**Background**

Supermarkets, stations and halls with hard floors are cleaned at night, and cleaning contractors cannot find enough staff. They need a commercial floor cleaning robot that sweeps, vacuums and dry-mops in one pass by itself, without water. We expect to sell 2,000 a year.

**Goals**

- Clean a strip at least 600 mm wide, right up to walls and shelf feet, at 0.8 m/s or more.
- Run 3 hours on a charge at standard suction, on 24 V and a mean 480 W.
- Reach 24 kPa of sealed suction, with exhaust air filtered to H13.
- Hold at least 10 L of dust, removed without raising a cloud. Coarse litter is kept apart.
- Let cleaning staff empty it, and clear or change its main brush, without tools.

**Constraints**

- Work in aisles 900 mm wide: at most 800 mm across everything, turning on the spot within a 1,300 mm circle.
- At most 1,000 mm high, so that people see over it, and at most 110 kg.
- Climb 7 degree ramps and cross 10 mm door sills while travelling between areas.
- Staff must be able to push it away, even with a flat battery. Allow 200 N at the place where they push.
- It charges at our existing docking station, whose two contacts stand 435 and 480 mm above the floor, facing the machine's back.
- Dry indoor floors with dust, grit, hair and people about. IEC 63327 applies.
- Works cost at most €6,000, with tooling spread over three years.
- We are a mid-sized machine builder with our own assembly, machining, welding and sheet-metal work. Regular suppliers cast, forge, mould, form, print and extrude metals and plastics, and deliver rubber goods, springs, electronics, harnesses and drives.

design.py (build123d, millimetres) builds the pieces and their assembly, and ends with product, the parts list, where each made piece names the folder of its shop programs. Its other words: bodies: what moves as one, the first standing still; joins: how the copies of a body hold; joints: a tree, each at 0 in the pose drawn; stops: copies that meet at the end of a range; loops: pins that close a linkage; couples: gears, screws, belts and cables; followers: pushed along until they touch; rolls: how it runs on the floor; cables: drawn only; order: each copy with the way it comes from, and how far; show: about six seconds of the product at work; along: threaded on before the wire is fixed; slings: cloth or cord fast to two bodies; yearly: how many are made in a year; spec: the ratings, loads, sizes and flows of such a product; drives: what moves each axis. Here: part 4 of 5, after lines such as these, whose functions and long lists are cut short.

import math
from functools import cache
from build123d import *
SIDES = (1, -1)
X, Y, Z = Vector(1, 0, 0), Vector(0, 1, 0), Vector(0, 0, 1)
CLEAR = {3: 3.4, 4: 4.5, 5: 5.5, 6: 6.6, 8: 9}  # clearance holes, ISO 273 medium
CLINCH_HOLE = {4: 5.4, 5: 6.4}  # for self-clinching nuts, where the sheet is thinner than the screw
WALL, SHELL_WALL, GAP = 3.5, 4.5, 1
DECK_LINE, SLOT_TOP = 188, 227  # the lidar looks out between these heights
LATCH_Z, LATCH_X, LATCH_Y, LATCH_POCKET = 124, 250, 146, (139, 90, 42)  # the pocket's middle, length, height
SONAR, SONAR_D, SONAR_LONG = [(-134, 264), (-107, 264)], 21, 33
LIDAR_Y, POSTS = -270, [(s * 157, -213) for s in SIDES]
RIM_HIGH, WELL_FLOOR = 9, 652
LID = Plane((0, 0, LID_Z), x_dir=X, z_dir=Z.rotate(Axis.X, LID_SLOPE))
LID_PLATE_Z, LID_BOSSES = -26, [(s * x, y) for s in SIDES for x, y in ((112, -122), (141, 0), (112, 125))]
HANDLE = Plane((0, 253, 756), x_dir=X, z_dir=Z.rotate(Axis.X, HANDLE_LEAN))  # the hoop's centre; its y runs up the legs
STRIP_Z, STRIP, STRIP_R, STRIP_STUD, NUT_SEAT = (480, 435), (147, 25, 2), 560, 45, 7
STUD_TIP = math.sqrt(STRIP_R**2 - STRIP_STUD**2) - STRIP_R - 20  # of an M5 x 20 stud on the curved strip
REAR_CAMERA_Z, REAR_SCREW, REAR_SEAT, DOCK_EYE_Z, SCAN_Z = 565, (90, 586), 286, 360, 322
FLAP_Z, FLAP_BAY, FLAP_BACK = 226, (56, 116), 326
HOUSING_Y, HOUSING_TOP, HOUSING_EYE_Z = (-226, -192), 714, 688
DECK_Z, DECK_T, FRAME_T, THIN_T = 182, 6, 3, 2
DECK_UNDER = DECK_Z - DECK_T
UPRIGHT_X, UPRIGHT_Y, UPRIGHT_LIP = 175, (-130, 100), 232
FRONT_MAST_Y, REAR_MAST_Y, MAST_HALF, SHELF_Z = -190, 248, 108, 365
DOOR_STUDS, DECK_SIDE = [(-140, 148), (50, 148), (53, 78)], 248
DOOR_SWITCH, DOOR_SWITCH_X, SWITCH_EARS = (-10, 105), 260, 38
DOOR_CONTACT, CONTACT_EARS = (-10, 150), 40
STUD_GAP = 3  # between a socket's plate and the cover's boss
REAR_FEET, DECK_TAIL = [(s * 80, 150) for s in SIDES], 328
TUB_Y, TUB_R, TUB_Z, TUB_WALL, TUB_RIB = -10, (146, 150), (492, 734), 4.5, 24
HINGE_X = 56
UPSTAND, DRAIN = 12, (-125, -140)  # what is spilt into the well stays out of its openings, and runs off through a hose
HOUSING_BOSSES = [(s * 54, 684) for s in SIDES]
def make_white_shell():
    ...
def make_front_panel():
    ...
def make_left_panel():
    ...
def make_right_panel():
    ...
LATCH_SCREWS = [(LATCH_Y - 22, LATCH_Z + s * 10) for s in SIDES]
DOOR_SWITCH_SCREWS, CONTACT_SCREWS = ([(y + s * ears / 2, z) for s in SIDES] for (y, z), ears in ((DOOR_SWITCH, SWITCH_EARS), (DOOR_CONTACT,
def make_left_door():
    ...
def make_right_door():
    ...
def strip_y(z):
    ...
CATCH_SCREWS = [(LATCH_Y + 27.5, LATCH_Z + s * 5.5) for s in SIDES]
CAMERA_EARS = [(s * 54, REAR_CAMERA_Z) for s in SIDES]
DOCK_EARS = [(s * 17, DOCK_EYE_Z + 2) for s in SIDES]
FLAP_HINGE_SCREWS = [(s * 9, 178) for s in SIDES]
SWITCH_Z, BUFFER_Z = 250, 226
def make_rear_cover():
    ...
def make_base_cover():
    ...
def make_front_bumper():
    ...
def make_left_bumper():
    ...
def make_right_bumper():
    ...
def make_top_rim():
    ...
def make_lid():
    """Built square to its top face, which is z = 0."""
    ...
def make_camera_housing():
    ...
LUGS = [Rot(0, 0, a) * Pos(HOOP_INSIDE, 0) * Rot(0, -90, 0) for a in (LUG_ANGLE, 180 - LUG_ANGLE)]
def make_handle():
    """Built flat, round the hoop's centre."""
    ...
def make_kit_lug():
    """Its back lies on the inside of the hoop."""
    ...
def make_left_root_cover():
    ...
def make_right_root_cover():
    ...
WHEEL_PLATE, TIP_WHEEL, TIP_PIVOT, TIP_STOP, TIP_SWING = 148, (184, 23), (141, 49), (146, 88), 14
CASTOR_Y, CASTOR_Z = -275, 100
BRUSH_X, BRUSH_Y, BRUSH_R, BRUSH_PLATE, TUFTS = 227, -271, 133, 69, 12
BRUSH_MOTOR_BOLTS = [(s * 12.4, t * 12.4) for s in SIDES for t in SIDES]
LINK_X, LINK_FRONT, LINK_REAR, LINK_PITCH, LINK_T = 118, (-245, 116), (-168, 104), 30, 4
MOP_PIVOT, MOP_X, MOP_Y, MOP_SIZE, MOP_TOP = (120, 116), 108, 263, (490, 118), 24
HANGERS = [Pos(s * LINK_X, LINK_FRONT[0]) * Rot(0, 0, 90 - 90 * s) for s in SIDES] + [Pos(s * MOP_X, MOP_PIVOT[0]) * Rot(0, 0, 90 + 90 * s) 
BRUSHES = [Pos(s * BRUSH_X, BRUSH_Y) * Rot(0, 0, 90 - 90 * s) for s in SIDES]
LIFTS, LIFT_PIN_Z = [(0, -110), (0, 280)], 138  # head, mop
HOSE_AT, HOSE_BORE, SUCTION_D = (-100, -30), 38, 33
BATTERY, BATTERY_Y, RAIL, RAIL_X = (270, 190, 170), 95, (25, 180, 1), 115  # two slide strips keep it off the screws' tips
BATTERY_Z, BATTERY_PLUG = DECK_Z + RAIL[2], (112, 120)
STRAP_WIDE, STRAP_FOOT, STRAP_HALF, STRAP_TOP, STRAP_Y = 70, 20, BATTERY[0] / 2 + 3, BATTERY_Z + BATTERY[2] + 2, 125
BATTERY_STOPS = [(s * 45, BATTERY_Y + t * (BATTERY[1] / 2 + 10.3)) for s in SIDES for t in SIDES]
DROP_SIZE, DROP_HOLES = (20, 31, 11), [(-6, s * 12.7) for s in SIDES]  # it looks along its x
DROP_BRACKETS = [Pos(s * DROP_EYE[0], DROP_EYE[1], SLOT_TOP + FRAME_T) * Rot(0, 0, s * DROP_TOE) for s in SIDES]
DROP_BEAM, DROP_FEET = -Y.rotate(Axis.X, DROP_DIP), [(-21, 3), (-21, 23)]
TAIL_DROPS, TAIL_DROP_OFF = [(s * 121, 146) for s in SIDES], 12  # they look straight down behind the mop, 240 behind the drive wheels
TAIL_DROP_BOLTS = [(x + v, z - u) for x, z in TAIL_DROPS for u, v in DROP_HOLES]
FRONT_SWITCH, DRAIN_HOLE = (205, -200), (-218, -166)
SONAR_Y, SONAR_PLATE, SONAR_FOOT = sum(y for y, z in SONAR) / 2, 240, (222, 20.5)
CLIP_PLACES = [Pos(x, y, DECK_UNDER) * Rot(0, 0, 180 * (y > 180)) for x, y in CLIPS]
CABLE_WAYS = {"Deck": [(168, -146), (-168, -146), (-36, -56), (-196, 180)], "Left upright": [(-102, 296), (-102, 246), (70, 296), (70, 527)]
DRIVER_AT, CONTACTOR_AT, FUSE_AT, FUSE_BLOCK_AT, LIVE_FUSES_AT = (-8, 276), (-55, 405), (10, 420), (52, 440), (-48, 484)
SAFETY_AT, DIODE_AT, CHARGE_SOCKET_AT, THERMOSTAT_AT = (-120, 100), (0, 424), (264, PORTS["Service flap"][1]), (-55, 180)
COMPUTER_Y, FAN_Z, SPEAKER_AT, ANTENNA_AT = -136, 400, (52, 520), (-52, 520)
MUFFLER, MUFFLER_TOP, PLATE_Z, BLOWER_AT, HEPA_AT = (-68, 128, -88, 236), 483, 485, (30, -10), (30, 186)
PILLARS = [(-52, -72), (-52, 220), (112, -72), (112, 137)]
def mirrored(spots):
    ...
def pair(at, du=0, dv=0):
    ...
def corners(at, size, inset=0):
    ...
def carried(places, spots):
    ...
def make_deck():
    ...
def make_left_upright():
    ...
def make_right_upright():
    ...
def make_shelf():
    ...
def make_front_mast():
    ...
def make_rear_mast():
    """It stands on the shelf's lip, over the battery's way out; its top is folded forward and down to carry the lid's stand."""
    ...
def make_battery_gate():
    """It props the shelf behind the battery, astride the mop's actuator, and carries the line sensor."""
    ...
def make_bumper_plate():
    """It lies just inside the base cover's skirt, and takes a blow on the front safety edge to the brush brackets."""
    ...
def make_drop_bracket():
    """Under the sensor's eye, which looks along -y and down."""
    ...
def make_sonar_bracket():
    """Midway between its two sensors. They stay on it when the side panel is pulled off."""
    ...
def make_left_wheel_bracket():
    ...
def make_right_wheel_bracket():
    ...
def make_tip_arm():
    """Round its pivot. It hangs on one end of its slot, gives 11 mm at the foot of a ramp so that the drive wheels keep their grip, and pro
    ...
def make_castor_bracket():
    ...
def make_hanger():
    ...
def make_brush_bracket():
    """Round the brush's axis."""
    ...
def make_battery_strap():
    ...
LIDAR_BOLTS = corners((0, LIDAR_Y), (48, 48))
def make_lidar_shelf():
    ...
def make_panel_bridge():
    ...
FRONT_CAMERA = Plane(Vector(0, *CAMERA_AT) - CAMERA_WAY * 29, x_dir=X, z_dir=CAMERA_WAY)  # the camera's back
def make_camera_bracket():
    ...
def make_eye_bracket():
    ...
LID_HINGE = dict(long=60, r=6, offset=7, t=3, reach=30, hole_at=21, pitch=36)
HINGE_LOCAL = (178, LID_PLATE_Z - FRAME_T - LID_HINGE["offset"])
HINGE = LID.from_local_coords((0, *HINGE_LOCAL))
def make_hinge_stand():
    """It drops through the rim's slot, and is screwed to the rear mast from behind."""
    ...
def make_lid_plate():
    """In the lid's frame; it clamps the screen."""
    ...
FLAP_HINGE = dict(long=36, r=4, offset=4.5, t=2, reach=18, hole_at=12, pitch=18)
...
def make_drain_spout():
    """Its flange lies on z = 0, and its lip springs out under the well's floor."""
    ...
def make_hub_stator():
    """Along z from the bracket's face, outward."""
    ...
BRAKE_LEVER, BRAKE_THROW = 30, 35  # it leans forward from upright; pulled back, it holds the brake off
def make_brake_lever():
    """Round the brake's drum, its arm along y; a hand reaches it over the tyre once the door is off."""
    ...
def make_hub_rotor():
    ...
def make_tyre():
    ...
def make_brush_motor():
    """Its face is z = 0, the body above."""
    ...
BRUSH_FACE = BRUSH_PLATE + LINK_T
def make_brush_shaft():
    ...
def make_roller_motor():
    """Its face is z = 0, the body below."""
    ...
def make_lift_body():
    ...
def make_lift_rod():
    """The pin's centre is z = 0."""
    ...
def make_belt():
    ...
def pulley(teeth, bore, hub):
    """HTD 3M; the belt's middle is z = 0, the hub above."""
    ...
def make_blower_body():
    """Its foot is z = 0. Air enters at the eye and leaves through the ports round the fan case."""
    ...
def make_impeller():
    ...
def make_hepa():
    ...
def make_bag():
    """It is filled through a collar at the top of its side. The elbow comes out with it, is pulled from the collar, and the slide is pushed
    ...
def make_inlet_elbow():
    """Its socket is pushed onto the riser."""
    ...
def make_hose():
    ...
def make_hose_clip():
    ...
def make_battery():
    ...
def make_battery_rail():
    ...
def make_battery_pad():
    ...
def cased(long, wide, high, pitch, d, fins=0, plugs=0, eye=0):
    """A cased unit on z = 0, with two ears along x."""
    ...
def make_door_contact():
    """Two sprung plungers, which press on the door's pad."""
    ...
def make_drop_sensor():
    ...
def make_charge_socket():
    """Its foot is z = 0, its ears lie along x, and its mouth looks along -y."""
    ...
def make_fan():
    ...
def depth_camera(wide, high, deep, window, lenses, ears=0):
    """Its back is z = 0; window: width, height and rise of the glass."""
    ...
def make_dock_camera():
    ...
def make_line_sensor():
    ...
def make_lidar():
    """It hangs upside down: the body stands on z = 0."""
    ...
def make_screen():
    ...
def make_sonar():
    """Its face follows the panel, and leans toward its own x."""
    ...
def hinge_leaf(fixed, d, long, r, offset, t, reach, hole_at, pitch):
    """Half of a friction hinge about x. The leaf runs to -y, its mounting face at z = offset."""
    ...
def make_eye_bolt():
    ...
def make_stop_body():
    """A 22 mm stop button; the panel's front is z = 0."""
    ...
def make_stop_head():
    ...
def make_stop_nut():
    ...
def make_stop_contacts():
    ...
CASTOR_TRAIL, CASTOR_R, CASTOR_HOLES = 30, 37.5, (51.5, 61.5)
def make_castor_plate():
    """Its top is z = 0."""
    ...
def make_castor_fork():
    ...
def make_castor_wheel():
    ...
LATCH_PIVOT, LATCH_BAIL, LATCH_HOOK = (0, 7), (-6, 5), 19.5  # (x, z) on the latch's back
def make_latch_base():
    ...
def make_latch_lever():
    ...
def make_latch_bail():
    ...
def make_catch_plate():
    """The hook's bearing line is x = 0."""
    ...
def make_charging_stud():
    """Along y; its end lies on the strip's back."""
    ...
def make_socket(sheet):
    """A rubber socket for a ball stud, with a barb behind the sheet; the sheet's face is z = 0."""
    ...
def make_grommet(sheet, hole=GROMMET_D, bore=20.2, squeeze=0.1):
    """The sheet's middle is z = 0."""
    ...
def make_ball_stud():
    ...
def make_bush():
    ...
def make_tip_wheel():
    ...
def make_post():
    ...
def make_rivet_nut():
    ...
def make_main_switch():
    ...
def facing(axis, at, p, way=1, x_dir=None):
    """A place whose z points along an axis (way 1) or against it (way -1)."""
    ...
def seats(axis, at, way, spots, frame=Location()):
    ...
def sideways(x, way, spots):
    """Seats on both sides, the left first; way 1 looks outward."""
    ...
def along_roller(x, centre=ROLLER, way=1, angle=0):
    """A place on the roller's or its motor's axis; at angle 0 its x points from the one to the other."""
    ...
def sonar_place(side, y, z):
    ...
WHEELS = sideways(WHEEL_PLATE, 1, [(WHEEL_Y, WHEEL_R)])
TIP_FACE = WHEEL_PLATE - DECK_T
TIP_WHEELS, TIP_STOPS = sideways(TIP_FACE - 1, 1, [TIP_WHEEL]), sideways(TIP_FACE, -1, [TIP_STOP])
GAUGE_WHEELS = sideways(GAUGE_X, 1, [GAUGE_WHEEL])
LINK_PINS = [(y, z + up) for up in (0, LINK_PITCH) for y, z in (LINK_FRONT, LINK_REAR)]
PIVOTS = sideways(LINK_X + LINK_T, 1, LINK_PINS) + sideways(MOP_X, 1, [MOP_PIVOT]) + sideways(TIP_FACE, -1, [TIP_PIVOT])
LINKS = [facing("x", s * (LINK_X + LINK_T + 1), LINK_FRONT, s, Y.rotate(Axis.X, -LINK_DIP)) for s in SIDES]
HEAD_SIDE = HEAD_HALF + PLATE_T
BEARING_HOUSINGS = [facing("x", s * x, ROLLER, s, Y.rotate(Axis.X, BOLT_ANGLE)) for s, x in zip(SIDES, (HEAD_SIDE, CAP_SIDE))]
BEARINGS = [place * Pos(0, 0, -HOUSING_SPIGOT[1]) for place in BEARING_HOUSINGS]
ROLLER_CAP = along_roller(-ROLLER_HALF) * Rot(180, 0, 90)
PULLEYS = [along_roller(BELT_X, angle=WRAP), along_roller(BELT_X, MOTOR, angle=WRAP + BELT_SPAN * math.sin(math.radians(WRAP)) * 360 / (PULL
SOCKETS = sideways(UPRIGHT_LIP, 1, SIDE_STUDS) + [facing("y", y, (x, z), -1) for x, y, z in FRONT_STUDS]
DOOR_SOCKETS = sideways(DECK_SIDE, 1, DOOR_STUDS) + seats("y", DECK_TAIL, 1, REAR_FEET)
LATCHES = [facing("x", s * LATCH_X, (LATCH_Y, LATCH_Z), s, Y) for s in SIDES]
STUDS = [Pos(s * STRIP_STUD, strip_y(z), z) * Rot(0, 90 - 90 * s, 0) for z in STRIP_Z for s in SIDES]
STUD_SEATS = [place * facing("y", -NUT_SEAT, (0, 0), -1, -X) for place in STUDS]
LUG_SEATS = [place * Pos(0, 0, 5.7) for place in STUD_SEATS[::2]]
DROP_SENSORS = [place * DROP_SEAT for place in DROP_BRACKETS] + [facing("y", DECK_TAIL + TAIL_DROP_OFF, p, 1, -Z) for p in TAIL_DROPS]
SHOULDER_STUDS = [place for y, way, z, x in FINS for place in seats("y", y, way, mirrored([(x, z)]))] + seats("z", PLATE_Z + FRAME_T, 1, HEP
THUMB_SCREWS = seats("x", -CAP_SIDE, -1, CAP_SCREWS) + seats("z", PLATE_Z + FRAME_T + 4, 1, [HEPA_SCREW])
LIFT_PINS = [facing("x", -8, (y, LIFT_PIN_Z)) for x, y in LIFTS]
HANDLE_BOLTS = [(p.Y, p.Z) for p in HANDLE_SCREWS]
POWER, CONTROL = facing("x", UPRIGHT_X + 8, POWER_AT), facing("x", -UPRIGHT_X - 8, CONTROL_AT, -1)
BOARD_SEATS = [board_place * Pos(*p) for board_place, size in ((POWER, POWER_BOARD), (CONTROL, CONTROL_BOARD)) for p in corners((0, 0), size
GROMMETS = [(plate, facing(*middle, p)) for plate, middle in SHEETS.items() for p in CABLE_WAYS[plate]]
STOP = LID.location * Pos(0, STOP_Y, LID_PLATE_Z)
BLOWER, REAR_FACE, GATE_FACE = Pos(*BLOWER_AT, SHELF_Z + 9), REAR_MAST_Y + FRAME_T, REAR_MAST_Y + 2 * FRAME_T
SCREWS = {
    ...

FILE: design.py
    "roller motor": (4, 10, seats("x", HEAD_SIDE, 1, pair(MOTOR, 18))),
    "fan": (4, 20, seats("y", FRONT_MAST_Y - 15, -1, pair((0, FAN_Z), 25, 25))),
    "posts": (4, 8, seats("z", SLOT_TOP + FRAME_T, 1, POSTS)),
    "boards": (3, 6, [place * Pos(0, 0, 1.6) for place in BOARD_SEATS]),
    "drop brackets": (3, 6, seats("z", SLOT_TOP + 2 * FRAME_T, 1, carried(DROP_BRACKETS, DROP_FEET))),
    "front drop sensors": (3, 16, [place * Pos(*p, DROP_SIZE[2]) for place in DROP_SENSORS[:2] for p in DROP_HOLES]),
    "rear drop sensors": (3, 16, [place * Pos(*p, DROP_SIZE[2]) for place in DROP_SENSORS[2:] for p in DROP_HOLES]),
    "front switch": (3, 6, seats("z", DECK_UNDER - 2, -1, pair(FRONT_SWITCH, SWITCH_EARS / 2))),
    "door contacts": (3, 6, sideways(DECK_SIDE + 2, 1, CONTACT_SCREWS)),
    "speaker and antenna": (3, 6, seats("y", REAR_FACE + 2, 1, pair(SPEAKER_AT, dv=32) + pair(ANTENNA_AT, dv=28))),
    "flap hinge": (3, 8, seats("y", FLAP_BACK + FLAP_HINGE["t"], 1, FLAP_HINGE_SCREWS)),
    "flap": (3, 5, seats("y", FLAP_FACE - FLAP_HINGE["t"], -1, pair((0, FLAP_AXIS[1] + FLAP_HINGE["hole_at"]), FLAP_HINGE["pitch"] / 2))),
    "lidar": (3, 8, seats("z", SLOT_TOP, -1, LIDAR_BOLTS)),
    "front camera": (3, 8, seats("z", -2, -1, pair((0, 0), 20), FRONT_CAMERA.location)),
    "eye camera": (3, 8, seats("y", HOUSING_Y[1] + FRAME_T, 1, pair((0, HOUSING_EYE_Z), 20))),
    "drive plate": (4.2, 16, seats("x", HEAD_SIDE, 1, [p[:2] for p in HEAD_PORTS])),
    "idler plate": (4.2, 16, seats("x", -HEAD_SIDE, -1, [p[:2] for p in HEAD_PORTS[:4]])),
    "camera housing": (4.2, 13, seats("y", HOUSING_Y[1] + FRAME_T, 1, HOUSING_BOSSES)),
    "lid": (4.2, 13, seats("z", LID_PLATE_Z - FRAME_T, -1, LID_BOSSES, LID.location)),
    "mop": (4.2, 9.5, seats("z", MOP_TOP + LINK_T, 1, MOP_BOLTS)),
    "rear cameras": (2.9, 9.5, seats("y", 286, -1, CAMERA_EARS) + seats("y", 324, -1, DOCK_EARS)),
    "lugs": (2.9, 6.5, [HANDLE.location * place * Pos(0, 0, 3) for place in LUGS]),
    "latches": (2.9, 6.5, sideways(LATCH_X + 1, 1, LATCH_SCREWS)),
    "door switches": (2.9, 9.5, sideways(DOOR_SWITCH_X - 2, -1, DOOR_SWITCH_SCREWS)),
    "door pads": (2.9, 9.5, sideways(DOOR_SWITCH_X - 2, -1, CONTACT_SCREWS)),
    "roller cap": (2.9, 9.5, [ROLLER_CAP * Pos(*p, GUARD_T) for p in CORE_PORTS]),
    "catch plates": (3, 8, sideways(LATCH_X + 1, 1, CATCH_SCREWS)),
}


def behind(places, grip):
    """Where a nut sits: grip beyond each seat, looking away."""
    return [place * Pos(0, 0, -grip) * Rot(180, 0, 0) for place in places]


def clinched(plate, job, grip):
    d, long, places = SCREWS[job]
    return [(plate or ("Left upright" if place.position.X > 0 else "Right upright"), d, place) for place in behind(places, grip)]


CLINCHED = [entry for plate, grips in {  # sheet (None: the upright on that side), thread, place
    "Head housing": {"bridge": LINK_T + HEAD_WALL, "lug": 2 * LINK_T + HEAD_WALL, "spigot": 2.5 + HEAD_WALL, "front flap": THIN_T + FLAP_T + HEAD_WALL, "gauge bracket": LINK_T + HEAD_WALL},
    "Shelf": {**dict.fromkeys(("shelf left", "shelf right", "shelf front", "shelf rear"), 2 * FRAME_T), "gate": 3 * FRAME_T, "computer": 2 + FRAME_T, "safety controller": 2 + FRAME_T},
    None: {"rim": 3 + FRAME_T, "switchgear": 2 + FRAME_T, "wheel driver": 2 + FRAME_T},
    "Front mast": {"lidar shelf": 2 * FRAME_T, "panel bridge": 2 * FRAME_T, "camera bracket": THIN_T + FRAME_T, "fan": 15 + FRAME_T},
    "Rear mast": {"rim on mast": 3 + FRAME_T, "charge diode": 2 + FRAME_T},
    "Blower plate": {"chamber": TUB_Z[0] + TUB_WALL - PLATE_Z},
    "Eye bracket": {"eye bracket": 3 + FRAME_T},
    "Hinge stand": {"stand": 2 * FRAME_T, "hinge stand": LID_HINGE["t"] + FRAME_T},
    "Lid plate": {"lid hinges": LID_HINGE["t"] + FRAME_T}}.items() for job, grip in grips.items() for entry in clinched(plate, job, grip)]
CLINCHED += [("Shelf", 5, place) for place in seats("z", SHELF_Z - FRAME_T, -1, PILLARS)] + [("Rear mast", 4, place) for place in seats("y", REAR_MAST_Y, -1, mirrored([REAR_SCREW]))]
CLINCHED += [("Idler plate", 5, place) for place in seats("x", -HEAD_HALF, 1, CAP_SCREWS)] + [("Blower plate", 5, facing("z", PLATE_Z, HEPA_SCREW, -1))]
NUTS = {3: behind(SCREWS["flap hinge"][2], FLAP_HINGE["t"] + WALL) + behind(SCREWS["catch plates"][2], 1 + WALL),
        6: behind(PIVOTS[:10] + TIP_WHEELS + GAUGE_WHEELS, LINK_T),  # they lock the shoulder screws
        8: behind(SCREWS["castor"][2], 2.5 + LINK_T)}


def screw_name(d, long):
    return f"Screw M{d}x{long}" if d in CLEAR else f"Tapping screw {d}x{long}"


def all_of(d, long):
    return [place for size, length, places in SCREWS.values() if (size, length) == (d, long) for place in places]


def screws(*jobs):
    """The copies' names."""
    return [f"{screw_name(*SCREWS[job][:2])}-{[id(p) for p in all_of(*SCREWS[job][:2])].index(id(place)) + 1}" for job in jobs for place in SCREWS[job][2]]


if __name__ == "__main__":
    assembly = Compound(children=[
        Pos() * make_white_shell(),  # White shell-1
        Pos() * make_front_panel(),  # Front panel-1
        Pos() * make_left_panel(),  # Left panel-1
        Pos() * make_right_panel(),  # Right panel-1
        Pos() * make_left_door(),  # Left door-1
        Pos() * make_right_door(),  # Right door-1
        Pos() * make_rear_cover(),  # Rear cover-1
        Pos() * make_base_cover(),  # Base cover-1
        Pos() * make_front_bumper(),  # Front bumper-1
        Pos() * make_left_bumper(),  # Left bumper-1
        Pos() * make_right_bumper(),  # Right bumper-1
        Pos() * make_top_rim(),  # Top rim-1
        Pos(*DRAIN, WELL_FLOOR) * make_drain_spout(),  # Drain spout-1
        LID.location * make_lid(),  # Lid-1
        Pos() * make_camera_housing(),  # Camera housing-1
        HANDLE.location * make_handle(),  # Handle-1
        *[HANDLE.location * place * make_kit_lug() for place in LUGS],  # Kit lug
        Pos() * make_left_root_cover(),  # Left root cover-1
        Pos() * make_right_root_cover(),  # Right root cover-1
        Pos() * make_service_flap(),  # Service flap-1
        Pos() * make_data_flap(),  # Data flap-1
        Pos() * make_rear_flap(),  # Rear flap-1
        *[Pos(0, strip_y(z), z) * make_charging_strip() for z in STRIP_Z],  # Charging strip
        *[place * make_charging_stud() for place in STUDS],  # Charging stud
        *[place * washer(10, 5.3, 1) for place in STUD_SEATS],  # Washer M5
        *[place * nut(5, 8, 4.7) for place in [seat * Pos(0, 0, 1) for seat in STUD_SEATS] + [seat * Pos(0, 0, 2.2) for seat in LUG_SEATS]],  # Nut M5
        *[place * make_ring_lug() for place in LUG_SEATS],  # Ring lug
        *[place * Pos(0, 0, 1.7) * washer(10, 5.3, 0.5) for place in LUG_SEATS],  # Spring washer M5
        *[place * make_latch_base() for place in LATCHES],  # Latch base
        *[place * make_latch_lever() for place in LATCHES],  # Latch lever
        *[place * make_latch_bail() for place in LATCHES],  # Latch bail
        *[place * Pos(LATCH_HOOK, 0) * make_catch_plate() for place in LATCHES],  # Catch plate
        *[place * make_socket(FRAME_T) for place in SOCKETS],  # Stud socket
        *[place * make_socket(DECK_T) for place in DOOR_SOCKETS],  # Door socket
        *[place * make_ball_stud() for place in SOCKETS + DOOR_SOCKETS],  # Ball stud
        *[place * make_rivet_nut() for place in sideways(UPRIGHT_X + 1, -1, HANDLE_BOLTS)],  # Rivet nut
        facing("y", FLAP_AXIS[0], (0, FLAP_AXIS[1]), -1) * hinge_leaf(True, 3, **FLAP_HINGE),  # Flap hinge base-1
        facing("y", FLAP_AXIS[0], (0, FLAP_AXIS[1])) * hinge_leaf(False, 3, **FLAP_HINGE),  # Flap hinge leaf-1
        facing("y", FLAP_BACK, (0, BUFFER_Z)) * turned((0, 0), (6, 0), (4.5, FLAP_FACE - FLAP_BACK), (0, FLAP_FACE - FLAP_BACK)),  # Flap buffer-1
        facing("y", FLAP_BACK, (0, SWITCH_Z), 1, Z) * make_main_switch(),  # Main switch-1
        *[facing("y", HINGE.Y, (s * HINGE_X, HINGE.Z), -1) * hinge_leaf(True, 4, **LID_HINGE) for s in SIDES],  # Lid hinge base
        *[LID.location * Pos(s * HINGE_X, *HINGE_LOCAL) * hinge_leaf(False, 4, **LID_HINGE) for s in SIDES],  # Lid hinge leaf
        LID.location * make_lid_plate(),  # Lid plate-1
        LID.location * make_screen(),  # Touchscreen-1
        STOP * make_stop_body(),  # Stop button body-1
        STOP * make_stop_head(),  # Stop button head-1
        STOP * Pos(0, 0, 2 - FRAME_T) * make_stop_nut(),  # Stop button nut-1
        STOP * make_stop_contacts(),  # Stop button contacts-1
        Pos() * make_deck(),  # Deck-1
        *[Pos(*p, DECK_Z - DECK_T / 2) * make_grommet(DECK_T) for p in CABLE_WAYS["Deck"]],  # Deck grommet
        *[place * make_grommet(FRAME_T) for plate, place in GROMMETS],  # Grommet
        Pos() * make_left_upright(),  # Left upright-1
        Pos() * make_right_upright(),  # Right upright-1
        Pos() * make_shelf(),  # Shelf-1
        Pos() * make_front_mast(),  # Front mast-1
        Pos() * make_rear_mast(),  # Rear mast-1
        Pos() * make_battery_gate(),  # Battery gate-1
        Pos() * make_bumper_plate(),  # Bumper plate-1
        *[place * make_drop_bracket() for place in DROP_BRACKETS],  # Drop bracket
        *[Pos(0, SONAR_Y) * Rot(0, 0, 90 - 90 * s) * make_sonar_bracket() for s in SIDES],  # Sonar bracket
        *[place * make_shoulder_stud() for place in SHOULDER_STUDS],  # Shoulder stud
        *[place * make_thumb_screw() for place in THUMB_SCREWS],  # Thumb screw
        *[place * make_cable_clip() for place in CLIP_PLACES],  # Cable clip
        Pos() * make_lidar_shelf(),  # Lidar shelf-1
        Pos() * make_panel_bridge(),  # Panel bridge-1
        Pos() * make_camera_bracket(),  # Camera bracket-1
        Pos() * make_eye_bracket(),  # Eye bracket-1
        Pos() * make_hinge_stand(),  # Hinge stand-1
        *[Pos(*p, DECK_Z) * make_post() for p in POSTS],  # Post
        *[place * standoff(4, 7, REAR_SEAT - REAR_FACE, 6) for place in seats("y", REAR_FACE, 1, mirrored([REAR_SCREW]))],  # Cover standoff
        Pos() * make_left_wheel_bracket(),  # Left wheel bracket-1
        Pos() * make_right_wheel_bracket(),  # Right wheel bracket-1
        *[place * make_hub_stator() for place in WHEELS],  # Hub motor stator
        *[place * Rot(0, 0, s * BRAKE_LEVER) * make_brake_lever() for s, place in zip(SIDES, WHEELS)],  # Brake lever
        *[place * make_hub_rotor() for place in WHEELS],  # Hub motor rotor
        *[place * make_tyre() for place in WHEELS],  # Tyre
        *[place * Pos(0, 0, -DECK_T - 8) * nut(16, 24, 8) for place in WHEELS],  # Axle nut
        *[facing("x", s * (TIP_FACE - 1 - LINK_T / 2) - LINK_T / 2, TIP_PIVOT) * make_tip_arm() for s in SIDES],  # Tip arm
        *[place * shoulder_screw(6) for place in TIP_STOPS],  # Stop pin
        *[place * make_tip_wheel() for place in TIP_WHEELS],  # Anti-tip wheel
        *[place * make_tip_wheel() for place in GAUGE_WHEELS],  # Gauge wheel
        *[place * shoulder_screw(16) for place in TIP_WHEELS + GAUGE_WHEELS],  # Wheel pin
        Pos() * make_castor_bracket(),  # Castor bracket-1
        Pos(0, CASTOR_Y, CASTOR_Z) * make_castor_plate(),  # Castor plate-1
        Pos(0, CASTOR_Y, CASTOR_Z) * make_castor_fork(),  # Castor fork-1
        facing("x", 0, (CASTOR_Y + CASTOR_TRAIL, CASTOR_R)) * make_castor_wheel(),  # Castor wheel-1
        *[place * make_brush_bracket() for place in BRUSHES],  # Brush bracket
        *[place * Pos(0, 0, BRUSH_FACE) * make_brush_motor() for place in BRUSHES],  # Brush gearmotor
        *[place * Pos(0, 0, BRUSH_FACE) * make_brush_shaft() for place in BRUSHES],  # Brush motor shaft
        *[place * Pos(0, 0, HUB_TOP) * make_felt_seal() for place in BRUSHES],  # Felt seal
        *[place * make_brush_hub() for place in BRUSHES],  # Brush hub
        *[place * Rot(0, 0, k * 360 / TUFTS) * TUFT.location * make_tuft() for place in BRUSHES for k in range(TUFTS)],  # Tuft
        *[place * make_hanger() for place in HANGERS],  # Hanger
        *[place * make_link() for place in LINKS],  # Link
        Pos(0, *LINK_PINS[2]) * Rot(-LINK_DIP, 0, 0) * make_link_yoke(),  # Link yoke-1
        *[place * make_bush() for place in PIVOTS],  # Bush
        *[place * shoulder_screw(6) for place in PIVOTS],  # Pivot pin
        *[Pos(*p, DECK_Z) * make_lift_body() for p in LIFTS],  # Lift actuator
        *[Pos(*p, LIFT_PIN_Z) * make_lift_rod() for p in LIFTS],  # Lift actuator rod
        *[place * make_clevis_pin() for place in LIFT_PINS],  # Lift pin
        *[place * Pos(0, 0, 16.125) * make_e_clip() for place in LIFT_PINS],  # E-clip
        Pos() * make_head_housing(),  # Head housing-1
        Pos() * make_drive_plate(),  # Drive plate-1
        Pos() * make_idler_plate(),  # Idler plate-1
        Pos() * make_idler_cap(),  # Idler cap-1
        *[place * turned((0, 0), (1.6, 0), (2.005, 0.4), (2.005, 7.6), (1.6, 8), (0, 8)) for place in seats("x", -HEAD_HALF, -1, CAP_DOWELS)],  # Dowel
        Pos() * make_head_bridge(),  # Head bridge-1
        Pos() * make_lift_lug(),  # Lift lug-1
        LIP_SEAT.location * make_floor_lip(),  # Floor lip-1
        Pos() * make_front_flap(),  # Front flap-1
        Pos() * make_flap_strip(),  # Flap strip-1
        *[facing("x", x, ROLLER) * make_side_skirt() for x in (HEAD_HALF - FLAP_T, -HEAD_SIDE)],  # Side skirt
        Pos() * make_gauge_bracket(),  # Gauge bracket-1
        Pos(*HOSE_AT, HEAD_TOP) * make_hose_spigot(),  # Hose spigot-1
        *[place * make_bearing_housing() for place in BEARING_HOUSINGS],  # Bearing housing
        *[place * washer(BEARING_D, 17.2, BEARING_WIDE) for place in BEARINGS],  # Bearing outer ring
        *[place * washer(17.1, BEARING_BORE, BEARING_WIDE) for place in BEARINGS],  # Bearing inner ring
        along_roller(0) * make_roller_shaft(),  # Roller shaft-1
        along_roller(0) * make_roller_core(),  # Roller core-1
        *[along_roller(0, angle=90 * k) * make_brush_strip() for k in range(4)],  # Brush strip
        along_roller(ROLLER_HALF) * make_thread_guard(),  # Thread guard-1
        ROLLER_CAP * make_roller_cap(),  # Roller cap-1
        facing("x", HEAD_HALF, MOTOR) * make_roller_motor(),  # Roller motor-1
        facing("x", HEAD_HALF, MOTOR) * turned((0, -59.9), (4, -59.9), (4, 33.5), (3.5, 34), (0, 34)),  # Roller motor shaft-1
        PULLEYS[0] * pulley(PULLEY_TEETH[0], 10, 22),  # Roller pulley-1
        PULLEYS[1] * pulley(PULLEY_TEETH[1], 8, 20),  # Motor pulley-1
        *[place * facing("x", bore / 2 + 6, (0, 9.9)) * turned((0, -6), (1.5, -6), (2, -5.5), (2, 0), (0, 0)) for place, bore in zip(PULLEYS, (PULLEY_SEAT, 8))],  # Set screw
        along_roller(BELT_X) * make_belt(),  # Belt-1
        Pos() * make_belt_guard(),  # Belt guard-1
        Pos() * make_litter_tray(),  # Litter tray-1
        facing("x", TRAY[1] - 0.05, (-22, 83)) * turned((0, 0), (7.5, 0), (7.5, 3), (0, 3)),  # Tray magnet-1
        Pos(*HOSE_AT) * make_hose(),  # Suction hose-1
        *[Pos(*HOSE_AT, z) * Rot(0, 0, -90) * make_hose_clip() for z in (HEAD_TOP + 8.5, RISER[0] + 11)],  # Hose clip
        Pos() * make_mop_arm(),  # Mop arm-1
        Pos() * make_mop_plate(),  # Mop plate-1
        Pos() * make_mop_pad(),  # Mop pad-1
        Pos(*LIFTS[1], MOP_TOP + LINK_T) * make_eye_bolt(),  # Eye bolt-1
        Pos() * make_muffler(),  # Muffler-1
        Pos(0, 0, MUFFLER_TOP) * make_muffler_gasket(),  # Muffler gasket-1
        *[Pos(*p, SHELF_Z + 3) * standoff(5, 8, PLATE_Z - SHELF_Z - 3, 8) for p in PILLARS],  # Pillar
        BLOWER * make_blower_body(),  # Blower-1
        BLOWER * make_impeller(),  # Blower impeller-1
        *[Pos(*BLOWER_AT, z) * make_blower_ring() for z in (SHELF_Z + 3, PLATE_Z - 8)],  # Blower ring
        Pos() * make_blower_plate(),  # Blower plate-1
        Pos(*BLOWER_LEADS[0], PLATE_Z + FRAME_T / 2) * make_grommet(FRAME_T, LEAD_HOLE, 8, 0.5),  # Power lead grommet-1
        Pos(*BLOWER_LEADS[1], PLATE_Z + FRAME_T / 2) * make_grommet(FRAME_T, LEAD_HOLE, 3, 0.6),  # Speed lead grommet-1
        Pos(*HEPA_AT, PLATE_Z + FRAME_T) * make_hepa(),  # HEPA filter-1
        facing("z", PLATE_Z + FRAME_T, THERMOSTAT_AT, 1, Y) * cased(16, 16, 12, 24, 3),  # Thermostat-1
        Pos(*BLOWER_AT, PLATE_Z + FRAME_T) * make_chamber_gasket(),  # Chamber gasket-1
        Pos() * make_bag_chamber(),  # Bag chamber-1
        Pos(0, 0, TUB_Z[0] + TUB_RIB) * make_pre_filter(),  # Pre-filter-1
        Pos() * make_bag(),  # Dust bag-1
        Pos() * make_inlet_elbow(),  # Inlet elbow-1
        Pos(0, TUB_Y, COVER_Z - 3) * make_cover_seal(),  # Cover seal-1

        Pos(0, TUB_Y) * make_chamber_cover(),  # Chamber cover-1
        *[Pos(s * RAIL_X, BATTERY_Y, DECK_Z) * make_battery_rail() for s in SIDES],  # Battery rail
        Pos(0, BATTERY_Y, BATTERY_Z) * make_battery(),  # Battery-1
        Pos(0, STRAP_Y, BATTERY_Z + BATTERY[2] - 1) * make_battery_pad(),  # Battery pad-1
        *[Pos(*p, DECK_Z) * turned((0, -5), (2.5, -5), (2.5, 0), (10, 0), (10, 20, 3), (0, 20)) for p in BATTERY_STOPS],  # Battery stop
        Pos() * make_battery_strap(),  # Battery strap-1
        POWER * make_power_board(),  # Power board-1
        CONTROL * make_control_board(),  # Control board-1
        *[place * Pos(0, 0, -8) * standoff(3, 5.5, 8, 6) for place in BOARD_SEATS],  # Board standoff
        facing("x", UPRIGHT_X, CONTACTOR_AT) * cased(44, 40, 38, 58, 4),  # Contactor-1
        facing("x", UPRIGHT_X, FUSE_AT, 1, Z) * cased(60, 26, 24, 76, 4),  # Main fuse-1
        facing("x", UPRIGHT_X, FUSE_BLOCK_AT, 1, Z) * cased(50, 40, 26, 62, 4),  # Fuse block-1
        facing("x", UPRIGHT_X, LIVE_FUSES_AT) * cased(40, 30, 26, 52, 4),  # Live fuse block-1
        facing("z", SHELF_Z, SAFETY_AT, 1, Y) * cased(110, 84, 44, 126, 4, plugs=5),  # Safety controller-1
        facing("y", REAR_FACE, DIODE_AT) * cased(50, 40, 22, 62, 4, fins=6),  # Charge diode-1
        facing("x", MAST_HALF, CHARGE_SOCKET_AT, 1, Z) * make_charge_socket(),  # Charge socket-1
        facing("x", -UPRIGHT_X, DRIVER_AT, -1) * cased(130, 90, 32, 144, 4, fins=12, plugs=4),  # Wheel driver-1
        Pos(0, COMPUTER_Y, SHELF_Z) * cased(150, 84, 50, 166, 4, fins=14, plugs=5),  # Computer-1
        facing("y", FRONT_MAST_Y, (0, FAN_Z), -1) * make_fan(),  # Fan-1
        facing("y", REAR_FACE, SPEAKER_AT, 1, Z) * cased(52, 52, 22, 64, 3, eye=44),  # Speaker-1
        facing("y", REAR_FACE, ANTENNA_AT, 1, Z) * cased(44, 24, 10, 56, 3),  # Antenna-1
        *[place * make_drop_sensor() for place in DROP_SENSORS],  # Drop sensor
        *[place * standoff(3, 5.5, TAIL_DROP_OFF, 6) for place in seats("y", DECK_TAIL, 1, TAIL_DROP_BOLTS)],  # Sensor standoff
        *[place * cased(26, 22, 18, SWITCH_EARS, 3, plugs=1) for place in sideways(DOOR_SWITCH_X, -1, [DOOR_SWITCH]) + seats("z", DECK_UNDER, -1, [FRONT_SWITCH])],  # Pressure switch
        *[place * make_door_contact() for place in sideways(DECK_SIDE, 1, [DOOR_CONTACT])],  # Door contact
        *[place * cased(30, 16, 4, CONTACT_EARS, 3) for place in sideways(DOOR_SWITCH_X, -1, [DOOR_CONTACT])],  # Door pad
        Pos(0, LIDAR_Y, SLOT_TOP + FRAME_T) * make_lidar(),  # Lidar-1
        Pos(0, LIDAR_Y, SLOT_TOP + FRAME_T) * turned((0, -38), (20, -38, 3), (20.5, -23), (22, -22), (23, 0), (0, 0)),  # Lidar hood-1
        FRONT_CAMERA.location * depth_camera(60, 16, 18, (52, 6, 6), [(-18, 4), (0, 4), (18, 4)]),  # Floor camera-1
        facing("y", HOUSING_Y[1], (0, HOUSING_EYE_Z), -1) * depth_camera(88, 26, 28, (61, 21, 5.5), [(-20, 9), (0, 6), (20, 9)]),  # Front camera-1
        facing("y", 265, (0, REAR_CAMERA_Z)) * depth_camera(88, 26, 25, (77, 19, 17), [(-28, 10), (-9, 7), (9, 7), (28, 10)], CAMERA_EARS[0][0]),  # Rear camera-1
        facing("y", 324, (0, DOCK_EYE_Z)) * make_dock_camera(),  # Docking camera-1
        facing("y", GATE_FACE, (0, SCAN_Z)) * make_line_sensor(),  # Line sensor-1
        *[sonar_place(s, *p) * make_sonar() for s in SIDES for p in SONAR],  # Ultrasonic sensor
        *[place * nut(12, 18, 6) for place in sideways(SONAR_PLATE, 1, SONAR) + sideways(SONAR_PLATE - THIN_T, -1, SONAR)],  # Sonar nut
        *[place * clinch_nut(4, 7.9) for plate, d, place in CLINCHED if d == 4],  # Clinch nut M4
        *[place * clinch_nut(5, 8.7) for plate, d, place in CLINCHED if d == 5],  # Clinch nut M5
        *[place * nut(3, 5.5, 2.4) for place in NUTS[3]],  # Nut M3
        *[place * nut(6, 10, 5.2) for place in NUTS[6]],  # Nut M6
        *[place * nut(8, 13, 6.8) for place in NUTS[8]],  # Nut M8
        *[place * screw(2.9, 6.5) for place in all_of(2.9, 6.5)],  # Tapping screw 2.9x6.5
        *[place * screw(2.9, 9.5) for place in all_of(2.9, 9.5)],  # Tapping screw 2.9x9.5
        *[place * screw(3, 5) for place in all_of(3, 5)],  # Screw M3x5
        *[place * screw(3, 6) for place in all_of(3, 6)],  # Screw M3x6
        *[place * screw(3, 8) for place in all_of(3, 8)],  # Screw M3x8
        *[place * screw(3, 16) for place in all_of(3, 16)],  # Screw M3x16
        *[place * screw(4, 8) for place in all_of(4, 8)],  # Screw M4x8
        *[place * screw(4, 10) for place in all_of(4, 10)],  # Screw M4x10
        *[place * screw(4, 12) for place in all_of(4, 12)],  # Screw M4x12
        *[place * screw(4, 20) for place in all_of(4, 20)],  # Screw M4x20
        *[place * screw(4.2, 9.5) for place in all_of(4.2, 9.5)],  # Tapping screw 4.2x9.5
        *[place * screw(4.2, 13) for place in all_of(4.2, 13)],  # Tapping screw 4.2x13
        *[place * screw(4.2, 16) for place in all_of(4.2, 16)],  # Tapping screw 4.2x16
        *[place * screw(5, 8) for place in all_of(5, 8)],  # Screw M5x8
        *[place * screw(5, 10) for place in all_of(5, 10)],  # Screw M5x10
        *[place * screw(5, 12) for place in all_of(5, 12)],  # Screw M5x12
        *[place * screw(5, 16) for place in all_of(5, 16)],  # Screw M5x16
        *[place * screw(6, 10) for place in all_of(6, 10)],  # Screw M6x10
        *[place * screw(6, 12) for place in all_of(6, 12)],  # Screw M6x12
        *[place * screw(6, 16) for place in all_of(6, 16)],  # Screw M6x16
        *[place * screw(8, 16) for place in all_of(8, 16)],  # Screw M8x16
    ])


# ---- Product ----
def copies(name, *numbers):
    return [f"{name}-{n}" for n in numbers or (1,)]


def ones(*names):
    return [f"{name}-1" for name in names]


def made(material, finish, *names, **more):
    return {name: {"folder": name.lower().replace(" ", "_").replace("-", "_"), "material": material, "finish": finish, **more} for name in names}


def thread(male, d, start, end):
    return {"male": male, "d": d, "pitch": {3: 0.5, 4: 0.7, 4.2: -1.4, 5: 0.8, 6: 1, 12: 1, 16: 2, 22: 1.5}[d], "from": list(start), "to": list(end)}


def tapped(d, z0, z1, spots=((0, 0),)):
    return [thread(False, d, (*p, z0), (*p, z1)) for p in spots]


def threaded(d, z0, z1):
    return [thread(True, d, (0, 0, z0), (0, 0, z1))]


def unit(sold_as, material, finish, grams, threads=None, **more):
    return {"bought": sold_as, "material": material, "finish": finish, "grams": grams, **({"threads": threads} if threads else {}), **more}


STEEL, BLACK, DARK_GREY, FRAME_PAINT = "mild steel S235", "black plastic", "#2b2c2f plastic", "black paint"
HUB_MOTOR = "hub servo motor 5.5 inch, 24 V 200 W, with encoder, spring brake with latching hand release, and solid tyre"
BRUSH_MOTOR = "planetary gear motor 42 mm, 24 V 20 W, 120 rpm, 8 mm D shaft"
ROLLER_MOTOR = "brushless motor 48 mm, 24 V 120 W, 3000 rpm, with built-in driver"
ACTUATOR = "linear actuator 24 V, 400 N, 30 stroke, self-locking, with end switches"
BLOWER_UNIT = "brushless suction motor 130 mm, 24 V 600 W, 24 kPa, with impeller, driver, soft start, speed output and thermal cut-out"
CASTOR = "swivel castor 100 high, polyurethane wheel 75 x 25, 75 kg, holes 61.5 x 51.5"
LATCH = "toggle latch 60 long with outside screw ears, wire bail, steel, 500 N"
STOP_BUTTON = "emergency stop button 22 mm, 40 mm head, twist release, 2 NC"
LID_HINGE_UNIT = "one-way torque hinge 60 x 60, 7.5 N m closing, 2 N m opening, for M4"
LIDAR = "2D lidar 60 mm, 12 V 3 W, 25 m, Ethernet"
EDGE = "pneumatic safety edge, EPDM, 14 x 20, cut to length and plugged"

PIECES = {
    **made("ABS", "white plastic", "White shell", "Front panel"),
    **made("ABS", DARK_GREY, "Left panel", "Right panel", "Left door", "Right door", "Rear cover", "Base cover", "Top rim", "Camera housing", "Left root cover", "Right root cover", "Belt guard", "Hose spigot", "Muffler", "Litter tray"),
    **made("PC-ABS", DARK_GREY, "Lid"),
    **made("TPE", DARK_GREY, "Service flap", "Data flap"),
    **made("ABS", "grey plastic", "Bag chamber", "Chamber cover"),
    **made("PA6", BLACK, "Brush hub", "Thread guard", "Roller cap", "Kit lug"),
    **made(STEEL, FRAME_PAINT, "Handle", "Rear flap", "Deck", "Left upright", "Right upright", "Shelf", "Front mast", "Rear mast", "Lidar shelf", "Panel bridge", "Left wheel bracket", "Right wheel bracket", "Mop arm", "Brush bracket", "Drive plate", "Idler plate", "Hinge stand", "Eye bracket",
           "Idler cap", "Battery gate", "Bumper plate", "Gauge bracket", "Flap strip"),
    **made(STEEL, "zinc steel", "Castor bracket", "Tip arm", "Hanger", "Link", "Link yoke", "Head bridge", "Lift lug", "Camera bracket", "Drop bracket", "Sonar bracket", "Lid plate", "Battery strap", "Blower plate"),
    **made("aluminium 6063-T6", "black anodised aluminium", "Head housing", "Roller core", "Mop plate"),
    **made("aluminium 6061-T6", "aluminium", "Bearing housing"),
    **made("stainless steel 303", "stainless steel", "Roller shaft"),
    **made("copper", "copper", "Charging strip"),
    **made("felt", "grey felt", "Felt seal"),
    **made("rubber EPDM", "black rubber", "Floor lip", "Front flap", "Side skirt"),
    **made("foam", "dark grey foam", "Muffler gasket", "Blower ring", "Chamber gasket", "Cover seal", "Pre-filter", "Battery pad"),
    **made("FR4", "green", "Power board", "Control board"),
    "Front bumper": unit(EDGE + ", 740", "rubber", "black rubber", 170),
    "Left bumper": unit(EDGE + ", 335, left", "rubber", "black rubber", 75),
    "Right bumper": unit(EDGE + ", 335, right", "rubber", "black rubber", 75),
    "Charging stud": unit("brass stud M5 x 20", "brass", "brass", 3, [thread(True, 5, (0, -3, 0), (0, round(STUD_TIP, 1), 0))]),
    "Ring lug": unit("bare ring terminal 6 mm2, M5", "copper, tinned", "tin", 2.2),
    "Shoulder stud": unit("low-head shoulder screw M4, shoulder 5 by 2.5", "stainless steel", "stainless steel", 1.7, threaded(4, 0, -4)),
    "Thumb screw": unit("knurled thumb screw M5 x 10, with collar, head 20 x 11.5", "stainless steel 303", "stainless steel", 15.4, threaded(5, 0, -10)),
    "Cable clip": unit("screw-on stand-off cable clip for a 6 lead, M4", "PA6", BLACK, 1.2),
    "Drain spout": unit("rubber drain grommet with spout for a 10 hose, hole 12, sheet 3", "rubber", "black rubber", 1.3),
    "Sensor standoff": unit("brass hexagon spacer M3 x 12 with stud", "brass", "brass", 2.5, threaded(3, 0, -6) + tapped(3, TAIL_DROP_OFF, TAIL_DROP_OFF - 7.5)),
    "Lift pin": unit("clevis pin 6 x 19 with a groove for an E-clip", "zinc steel", "zinc steel", 5.3),
    "Latch base": unit(LATCH, "zinc steel", "blackened steel", 4.6),
    "Latch lever": unit(LATCH, "zinc steel", "blackened steel", 6.6),
    "Latch bail": unit(LATCH, "zinc steel", "blackened steel", 3.1),
    "Catch plate": unit("hooked catch plate 20 wide, steel, 600 N", "zinc steel", "blackened steel", 2.6),
    "Stud socket": unit("rubber socket for ball stud 6, hole 12, sheet 3", "rubber", "black rubber", 1.2),
    "Door socket": unit("rubber socket for ball stud 6, hole 12, sheet 6", "rubber", "black rubber", 1.5),
    "Grommet": unit("open rubber grommet, hole 24, sheet 3", "rubber", "black rubber", 1.8),
    "Deck grommet": unit("open rubber grommet, hole 24, sheet 6", "rubber", "black rubber", 2.1),
    "Power lead grommet": unit("sealing rubber grommet, hole 13, sheet 3, cable 8", "rubber", "black rubber", 0.8),
    "Speed lead grommet": unit("sealing rubber grommet, hole 13, sheet 3, cable 3", "rubber", "black rubber", 0.9),
    "Battery stop": unit("round polyamide spacer 20 x 20 with M5 stud", "PA6", BLACK, 9, threaded(5, 0, -5)),
    "Ball stud": unit("ball stud 6, self-tapping 4.2 x 9", "zinc steel", "zinc steel", 2, threaded(4.2, STUD_GAP, STUD_GAP + 9)),
    "Rivet nut": unit("rivet nut M6 with thin flat head, for a 9 hole", "zinc steel", "zinc steel", 4.3, tapped(6, -5, -12)),
    "Flap hinge base": unit("torque hinge 36 x 36, 0.5 N m, for M3", "zinc", FRAME_PAINT, 15),
    "Flap hinge leaf": unit("torque hinge 36 x 36, 0.5 N m, for M3", "zinc", FRAME_PAINT, 12),
    "Flap buffer": unit("self-adhesive rubber buffer 12 x 9", "rubber", "black rubber", 1),
    "Main switch": unit("round rocker switch 22 mm, on-off-on, 24 V 10 A", "PA6", BLACK, 9),
    "Lid hinge base": unit(LID_HINGE_UNIT, "zinc", FRAME_PAINT, 60),
    "Lid hinge leaf": unit(LID_HINGE_UNIT, "zinc", FRAME_PAINT, 48),
    "Touchscreen": unit("touchscreen monitor 10.4 inch, 12 V 7 W, open frame", "glass", "#77797c plastic", 780),
    "Stop button body": unit(STOP_BUTTON, "PA6", BLACK, 14, threaded(22, -13, -0.5)),
    "Stop button head": unit(STOP_BUTTON, "PA6", "red plastic", 14),
    "Stop button nut": unit(STOP_BUTTON, "PA6", "grey plastic", 4, tapped(22, -8, -2)),
    "Stop button contacts": unit(STOP_BUTTON, "PA6", "grey plastic", 28),
    "Post": unit("round steel spacer M4 x 45 with stud", "steel", "blackened steel", 15, threaded(4, 0, -5) + tapped(4, 45, 35)),
    "Cover standoff": unit("brass hexagon spacer M4 x 35 with stud", "brass", "brass", 12, threaded(4, 0, -6) + tapped(4, 35, 25)),
    "Board standoff": unit("brass hexagon spacer M3 x 8 with stud", "brass", "brass", 1.7, threaded(3, 0, -6) + tapped(3, 8, 1)),
    "Pillar": unit("steel hexagon spacer M5 x 117 with stud", "zinc steel", "zinc steel", 50, threaded(5, 0, -8) + tapped(5, 117, 104.5)),
    "Hub motor stator": unit(HUB_MOTOR, "steel", "steel", 1900, threaded(16, 0, -17)),
    "Hub motor rotor": unit(HUB_MOTOR, "aluminium", FRAME_PAINT, 1300),
    "Brake lever": unit(HUB_MOTOR, "steel", "zinc steel", 62),
    "Tyre": unit(HUB_MOTOR, "rubber", "dark grey rubber", 380),
    **dict.fromkeys(("Anti-tip wheel", "Gauge wheel"), unit("wheel 40 x 14, polyurethane on nylon, bore 8", "PA6", DARK_GREY, 18)),
    "Wheel pin": unit("socket shoulder screw M6, shoulder 8 by 16", "steel", "blackened steel", 14, threaded(6, 0, -9.5)),
    "Pivot pin": unit("socket shoulder screw M6, shoulder 8 by 6", "steel", "blackened steel", 10, threaded(6, 0, -9.5)),
    "Stop pin": unit("socket shoulder screw M6, shoulder 8 by 6", "steel", "blackened steel", 10, threaded(6, 0, -9.5)),
    "Bush": unit("polymer flange bush 8/10, 5.5 long", "acetal (POM)", "grey plastic", 0.4),
    "Castor plate": unit(CASTOR, "zinc steel", "zinc steel", 153),
    "Castor fork": unit(CASTOR, "zinc steel", "zinc steel", 194),
    "Castor wheel": unit(CASTOR, "rubber", "dark grey rubber", 87),
    "Brush gearmotor": unit(BRUSH_MOTOR, "steel", "steel", 520, tapped(4, 0, 8, BRUSH_MOTOR_BOLTS)),
    "Brush motor shaft": unit(BRUSH_MOTOR, "steel", "steel", 18, tapped(4, HUB_SEAT - BRUSH_FACE, HUB_SEAT - BRUSH_FACE + 12)),
    "Tuft": unit("tuft of nylon bristles 4 x 130", "PA6", BLACK, 1.2),
    "Lift actuator": unit(ACTUATOR, "aluminium", "dark grey paint", 620),
    "Lift actuator rod": unit(ACTUATOR, "stainless steel", "stainless steel", 90),
    "Bearing outer ring": {"bought": "BEARING 6001"},
    "Bearing inner ring": {"bought": "BEARING 6001"},
    "Brush strip": unit("strip brush 400 x 30, conductive nylon, T foot", "PA6", "#2d3fa8 plastic", 32),
    "Roller motor": unit(ROLLER_MOTOR, "aluminium", FRAME_PAINT, 860, tapped(4, 0, -10, pair((0, 0), 18))),
    "Roller motor shaft": unit(ROLLER_MOTOR, "steel", "steel", 37),
    "Roller pulley": unit("timing pulley HTD 40-3M-9, bore 10", "aluminium", "aluminium", 42, [thread(False, 4, (11, 0, 9.9), (5, 0, 9.9))]),
    "Motor pulley": unit("timing pulley HTD 16-3M-9, bore 8", "aluminium", "aluminium", 10, [thread(False, 4, (10, 0, 9.9), (4, 0, 9.9))]),
    "Belt": unit("timing belt HTD 300-3M-9", "rubber", "black rubber", 7),
    "Suction hose": unit("stretch suction hose 38 bore, wire-reinforced polyurethane, with cuffs", "TPU", "grey plastic", 150, tube=HOSE_BORE + 6),
    "Hose clip": unit("spring band hose clip 44 x 12", "spring steel", "zinc steel", 13),
    "Mop pad": unit("microfibre mop pad 650 x 118, hook-and-loop, with foam-cored soft ends 80 long", "fabric", "#2d3fa8 fabric", 200),
    "Eye bolt": unit("eye bolt M4 x 10", "stainless steel", "stainless steel", 4, threaded(4, 0, -10)),
    "Blower": unit(BLOWER_UNIT, "aluminium", "aluminium", 950),
    "Blower impeller": unit(BLOWER_UNIT, "aluminium", "aluminium", 120),
    "HEPA filter": unit("HEPA cartridge H13, 126 x 76 x 40, with gasket", "PP", "white plastic", 110),
    "Dust bag": unit("dust bag 12 L, nonwoven, with side collar and closing slide", "fabric", "white fabric", 60),
    "Inlet elbow": unit("rubber elbow 90 degrees, 35 bore, EPDM", "rubber", "black rubber", 28),
    "Thermostat": unit("cased thermal switch with ears and leads, 70 C, opens when hot", "aluminium", BLACK, 5),
    "Battery": unit("LiFePO4 battery 24 V 60 Ah, with protection board, thermistor and fuel gauge on CAN, plug-in", "steel", "#27446e paint", 15000),
    "Battery rail": unit("self-adhesive polyamide slide strip 25 x 1, cut to 180", "PA6", "white plastic", 5),
    "Contactor": unit("contactor 24 V 100 A, with mirror contact and precharge module", "PA6", BLACK, 240),
    "Main fuse": unit("fuse holder with 60 A fuse", "PA6", BLACK, 60),
    "Fuse block": unit("blade fuse block with return bus and cover, fuses 30, 40, 15 and 10 A", "PA6", BLACK, 80),
    "Live fuse block": unit("blade fuse block with cover, fuses 7.5 and 40 A", "PA6", BLACK, 45),
    "Safety controller": unit("safety controller 24 V 4 W, two-channel inputs, contactor monitoring, restart interlock, CAN", "ABS", "yellow plastic", 280),
    "Charge diode": unit("ideal diode module 60 V 50 A", "aluminium", "black anodised aluminium", 70),
    "Charge socket": unit("touch-proof two-pole charging socket 24 V 50 A", "PA6", "grey plastic", 35),
    "Wheel driver": unit("two-channel servo driver 24 V, 2 x 15 A, safe torque off, brake outputs with release input, CAN", "aluminium", "black anodised aluminium", 420),
    "Computer": unit("fanless navigation computer 12 V 20 W, with radio modules and 12 V outlets", "aluminium", "aluminium", 1100),
    "Fan": unit("fan 60 x 15, 12 V 2 W", "PBT", BLACK, 40),
    "Speaker": unit("cased speaker 8 ohm 3 W", "ABS", BLACK, 55),
    "Antenna": unit("Wi-Fi and cellular antenna", "ABS", BLACK, 15),
    "Drop sensor": unit("laser distance switch 24 V, 20 to 1000 mm, closed while it sees the floor", "ABS", BLACK, 15),
    "Pressure switch": unit("air pressure-wave switch 24 V, 1 NC", "ABS", "grey plastic", 20),
    "Door contact": unit("two-pole sprung door contact 24 V 1 A", "PA6", BLACK, 8),
    "Door pad": unit("two-pole contact pad 24 V 1 A", "PA6", BLACK, 5),
    "Lidar": unit(LIDAR, "aluminium", FRAME_PAINT, 200, tapped(3, 0, 8, corners((0, 0), (48, 48)))),
    "Lidar hood": unit(LIDAR, "PC", "#12303c plastic", 40),
    "Floor camera": unit("depth camera 60 mm, USB 5 V 2 W", "aluminium", BLACK, 45, tapped(3, 0, 7, pair((0, 0), 20))),
    "Front camera": unit("depth and colour camera 88 mm, USB 5 V 3 W", "aluminium", BLACK, 95, tapped(3, 0, 7, pair((0, 0), 20))),
    "Rear camera": unit("depth camera 88 mm with ears, USB 5 V 3 W", "aluminium", BLACK, 100),
    "Docking camera": unit("camera module with M12 lens, USB 5 V 1 W", "ABS", BLACK, 15),
    "Line sensor": unit("line laser range sensor, USB 5 V 2 W", "ABS", BLACK, 70),
    "Ultrasonic sensor": unit("ultrasonic sensor 21 mm with M12 x 1 neck, 40 kHz, 5 V", "ABS", DARK_GREY, 12, threaded(12, -10, -SONAR_LONG)),
    **{name: {"bought": size} for name, size in {**{f"Nut M{d}": f"ISO4032 M{d}" for d in (3, 5, 6, 8)}, **{f"Clinch nut M{d}": f"CLINCH M{d}" for d in CLINCH_HOLE}, "Axle nut": "ISO4035 M16", "Sonar nut": "ISO4035 M12x1",
                                                 "Dowel": "ISO2338 4x8", "E-clip": "DIN6799 4", "Washer M5": "ISO7089 M5", "Spring washer M5": "DIN137 M5", "Set screw": "ISO4026 M4x6", "Tray magnet": "MAGNET 15x3"}.items()},
    **{screw_name(d, long): {"bought": f"ISO7380 M{d}x{long}" if d in CLEAR else f"TAPPING {d}x{long}", "finish": "blackened steel"} for d, long, places in SCREWS.values()},
}

CLINCH_NUTS = [(f"Clinch nut M{d}-{[size for _, size, _ in CLINCHED[:k]].count(d)}", plate, place) for k, (plate, d, place) in enumerate(CLINCHED, 1)]


def nuts_in(plate):
    return [name for name, sheet, place in CLINCH_NUTS if sheet == plate]


SIDE_NAMES = {1: "left", 2: "right"}
LINKS_OF = {"left link": ("Link-1", (1, 2)), "right link": ("Link-2", (5, 6)), "link yoke": ("Link yoke-1", (3, 4, 7, 8))}  # the piece, and its pivots, front first
TUFTS_OF = {n: copies("Tuft", *range(1 + TUFTS * (n - 1), 1 + TUFTS * n)) for n in SIDE_NAMES}
DOORS = {n: f"{side.capitalize()} door-1" for n, side in SIDE_NAMES.items()}
DOOR_BALLS = {n: copies("Ball stud", *(len(SOCKETS) + 3 * n - k for k in (2, 1, 0))) for n in SIDE_NAMES}
TAIL_BALLS = copies("Ball stud", len(SOCKETS) + 7, len(SOCKETS) + 8)


def on_side(n, *jobs):
    """The left or the right half of some sets of screws."""
    return [name for job in jobs for half in [len(screws(job)) // 2] for name in screws(job)[half * (n - 1):half * n]]


BODIES = {
    "frame": ones("Deck"),
    **{f"{side} wheel": [f"Hub motor rotor-{n}", f"Tyre-{n}"] for n, side in SIDE_NAMES.items()},
    **{f"{side} tip arm": [f"Tip arm-{n}", f"Bush-{10 + n}", f"Wheel pin-{n}", f"Nut M6-{10 + n}"] for n, side in SIDE_NAMES.items()},
    **{f"{side} anti-tip wheel": [f"Anti-tip wheel-{n}"] for n, side in SIDE_NAMES.items()},
    **{f"{side} brush": [f"Brush motor shaft-{n}", f"Brush hub-{n}", f"Felt seal-{n}", screws("hubs")[n - 1], *TUFTS_OF[n]] for n, side in SIDE_NAMES.items()},
    "castor fork": ones("Castor fork"),
    "castor wheel": ones("Castor wheel"),
    **{name: [piece, *copies("Bush", *pivots)] for name, (piece, pivots) in LINKS_OF.items()},
    **{f"{side} gauge wheel": [f"Gauge wheel-{n}"] for n, side in SIDE_NAMES.items()},
    **{f"{side} brake lever": [f"Brake lever-{n}"] for n, side in SIDE_NAMES.items()},
    "head": ones("Head housing", "Drive plate", "Idler plate", "Idler cap", "Head bridge", "Lift lug", "Floor lip", "Front flap", "Flap strip", "Gauge bracket", "Hose spigot", "Roller motor", "Belt", "Belt guard", "Hose clip")
    + nuts_in("Head housing") + nuts_in("Idler plate") + copies("Nut M6", 2, 4, 6, 8, 13, 14) + copies("Pivot pin", 2, 4, 6, 8) + copies("Wheel pin", 3, 4)
    + [name for piece in ("Bearing housing", "Bearing outer ring", "Side skirt", "Dowel", "Thumb screw") for name in copies(piece, 1, 2)]
    + screws("spigot", "bridge", "lug", "guard", "left housing", "right housing", "roller motor", "drive plate", "idler plate", "front flap", "gauge bracket"),
    "roller": ones("Roller shaft", "Roller core", "Roller pulley", "Set screw", "Thread guard", "Roller cap") + screws("roller cap") + copies("Brush strip", 1, 2, 3, 4) + ones("Bearing inner ring"),
    "idler ring": ["Bearing inner ring-2"],  # the journal turns it, and slips out of it when the cap comes off
    "roller rotor": ones("Roller motor shaft", "Motor pulley") + ["Set screw-2"],
    "head rod": ["Lift actuator rod-1", "Lift pin-1", "E-clip-1"],
    "mop rod": ["Lift actuator rod-2", "Lift pin-2", "E-clip-2"],
    "mop": ones("Mop arm", "Mop plate", "Mop pad", "Eye bolt") + copies("Bush", 9, 10) + screws("mop"),
    "impeller": ones("Blower impeller"),
    "lid": ones("Lid", "Lid plate", "Touchscreen", "Stop button body", "Stop button nut", "Stop button contacts") + copies("Lid hinge leaf", 1, 2) + nuts_in("Lid plate") + screws("lid", "lid hinges"),
    "stop button": ones("Stop button head"),
    **{f"{side} door": [DOORS[n], f"{side.capitalize()} bumper-1", f"Latch base-{n}", f"Pressure switch-{n}", f"Door pad-{n}", *DOOR_BALLS[n], *on_side(n, "latches", "door switches", "door pads")] for n, side in SIDE_NAMES.items()},
    **{f"{side} latch": [f"Latch lever-{n}"] for n, side in SIDE_NAMES.items()},
    **{f"{side} bail": [f"Latch bail-{n}"] for n, side in SIDE_NAMES.items()},
    "tray": ones("Litter tray", "Tray magnet"),
    "rear flap": ones("Rear flap", "Flap hinge leaf") + screws("flap"),
}

SOCKET_PLATES = ["Left upright"] * 3 + ["Right upright"] * 3 + ["Lidar shelf", "Panel bridge"] * 2
DECK_GROMMETS = copies("Deck grommet", *range(1, len(CABLE_WAYS["Deck"]) + 1))
JOINS = [
    *[[f"Grommet-{k}", f"{plate}-1", "press"] for k, (plate, place) in enumerate(GROMMETS, 1)],
    *[[name, "Deck-1", "press"] for name in DECK_GROMMETS],
    *[[f"Stud socket-{k}", f"{plate}-1", "press"] for k, plate in enumerate(SOCKET_PLATES, 1)],
    *[[f"Door socket-{k}", "Deck-1", "press"] for k in range(1, len(DOOR_SOCKETS) + 1)],
    *[[ball, f"Door socket-{k}", "snap"] for k, ball in enumerate(TAIL_BALLS, 7)],
    ["Side skirt-1", "Drive plate-1", "glue"], ["Side skirt-2", "Idler cap-1", "glue"],
    *[[f"Ball stud-{k}", socket, "snap"] for k, socket in enumerate(copies("Stud socket", *range(1, len(SOCKETS) + 1)), 1)],
    *[[*ones(a, b), "glue"] for a, b in (("Front bumper", "Base cover"), ("Left bumper", "Left door"), ("Right bumper", "Right door"), ("Left root cover", "White shell"), ("Right root cover", "White shell"), ("Flap buffer", "Rear cover"), ("Floor lip", "Head housing"), ("Tray magnet", "Litter tray"),
                                         ("Muffler gasket", "Muffler"), ("Blower ring", "Muffler"), ("Chamber gasket", "Blower plate"), ("Battery pad", "Battery strap"))],
    ["Mop pad-1", "Mop plate-1", "glue"],  # it holds by hook-and-loop tape, and peels off
    ["Blower ring-2", "Blower plate-1", "glue"],
    *[[rail, "Deck-1", "glue"] for rail in copies("Battery rail", 1, 2)],
    *[[*ones(a, b), "press"] for a, b in (("Drain spout", "Top rim"), ("Service flap", "Rear cover"), ("Data flap", "Rear cover"), ("Cover seal", "Chamber cover"), ("Suction hose", "Bag chamber"), ("Pre-filter", "Bag chamber"), ("Inlet elbow", "Bag chamber"), ("Dust bag", "Inlet elbow"))],
    *[[f"Hose clip-{n}", "Suction hose-1", "clamp"] for n in (1, 2)],
    ["Chamber cover-1", "Bag chamber-1", "snap"],
    ["Main switch-1", "Rear cover-1", "snap"],
    *[[*ones(name, "Blower plate"), "press"] for name in ("Power lead grommet", "Speed lead grommet")],
    *[[f"Charging stud-{k}", f"Charging strip-{(k + 1) // 2}", "solder"] for k in range(1, 5)],  # with silver, by torch
    *[[f"Rivet nut-{k}", "Handle-1", "crimp"] for k in range(1, 5)],
    *[[tuft, f"Brush hub-{n}", "glue"] for n in SIDE_NAMES for tuft in TUFTS_OF[n]],  # set in resin
    *[[f"Bush-{k}", arm, "press"] for k, arm in enumerate([name for n in SIDE_NAMES for name in copies("Link", n, n) + copies("Link yoke", 1, 1)] + copies("Mop arm", 1, 1) + copies("Tip arm", 1, 2), 1)],
    *[[name, f"{plate}-1", "press"] for name, plate, place in CLINCH_NUTS],
    *[pressed for n in SIDE_NAMES for pressed in ([f"Bearing outer ring-{n}", f"Bearing housing-{n}", "press"], [f"Dowel-{n}", "Idler plate-1", "press"])],
    ["Bearing inner ring-1", "Roller shaft-1", "press"],
]
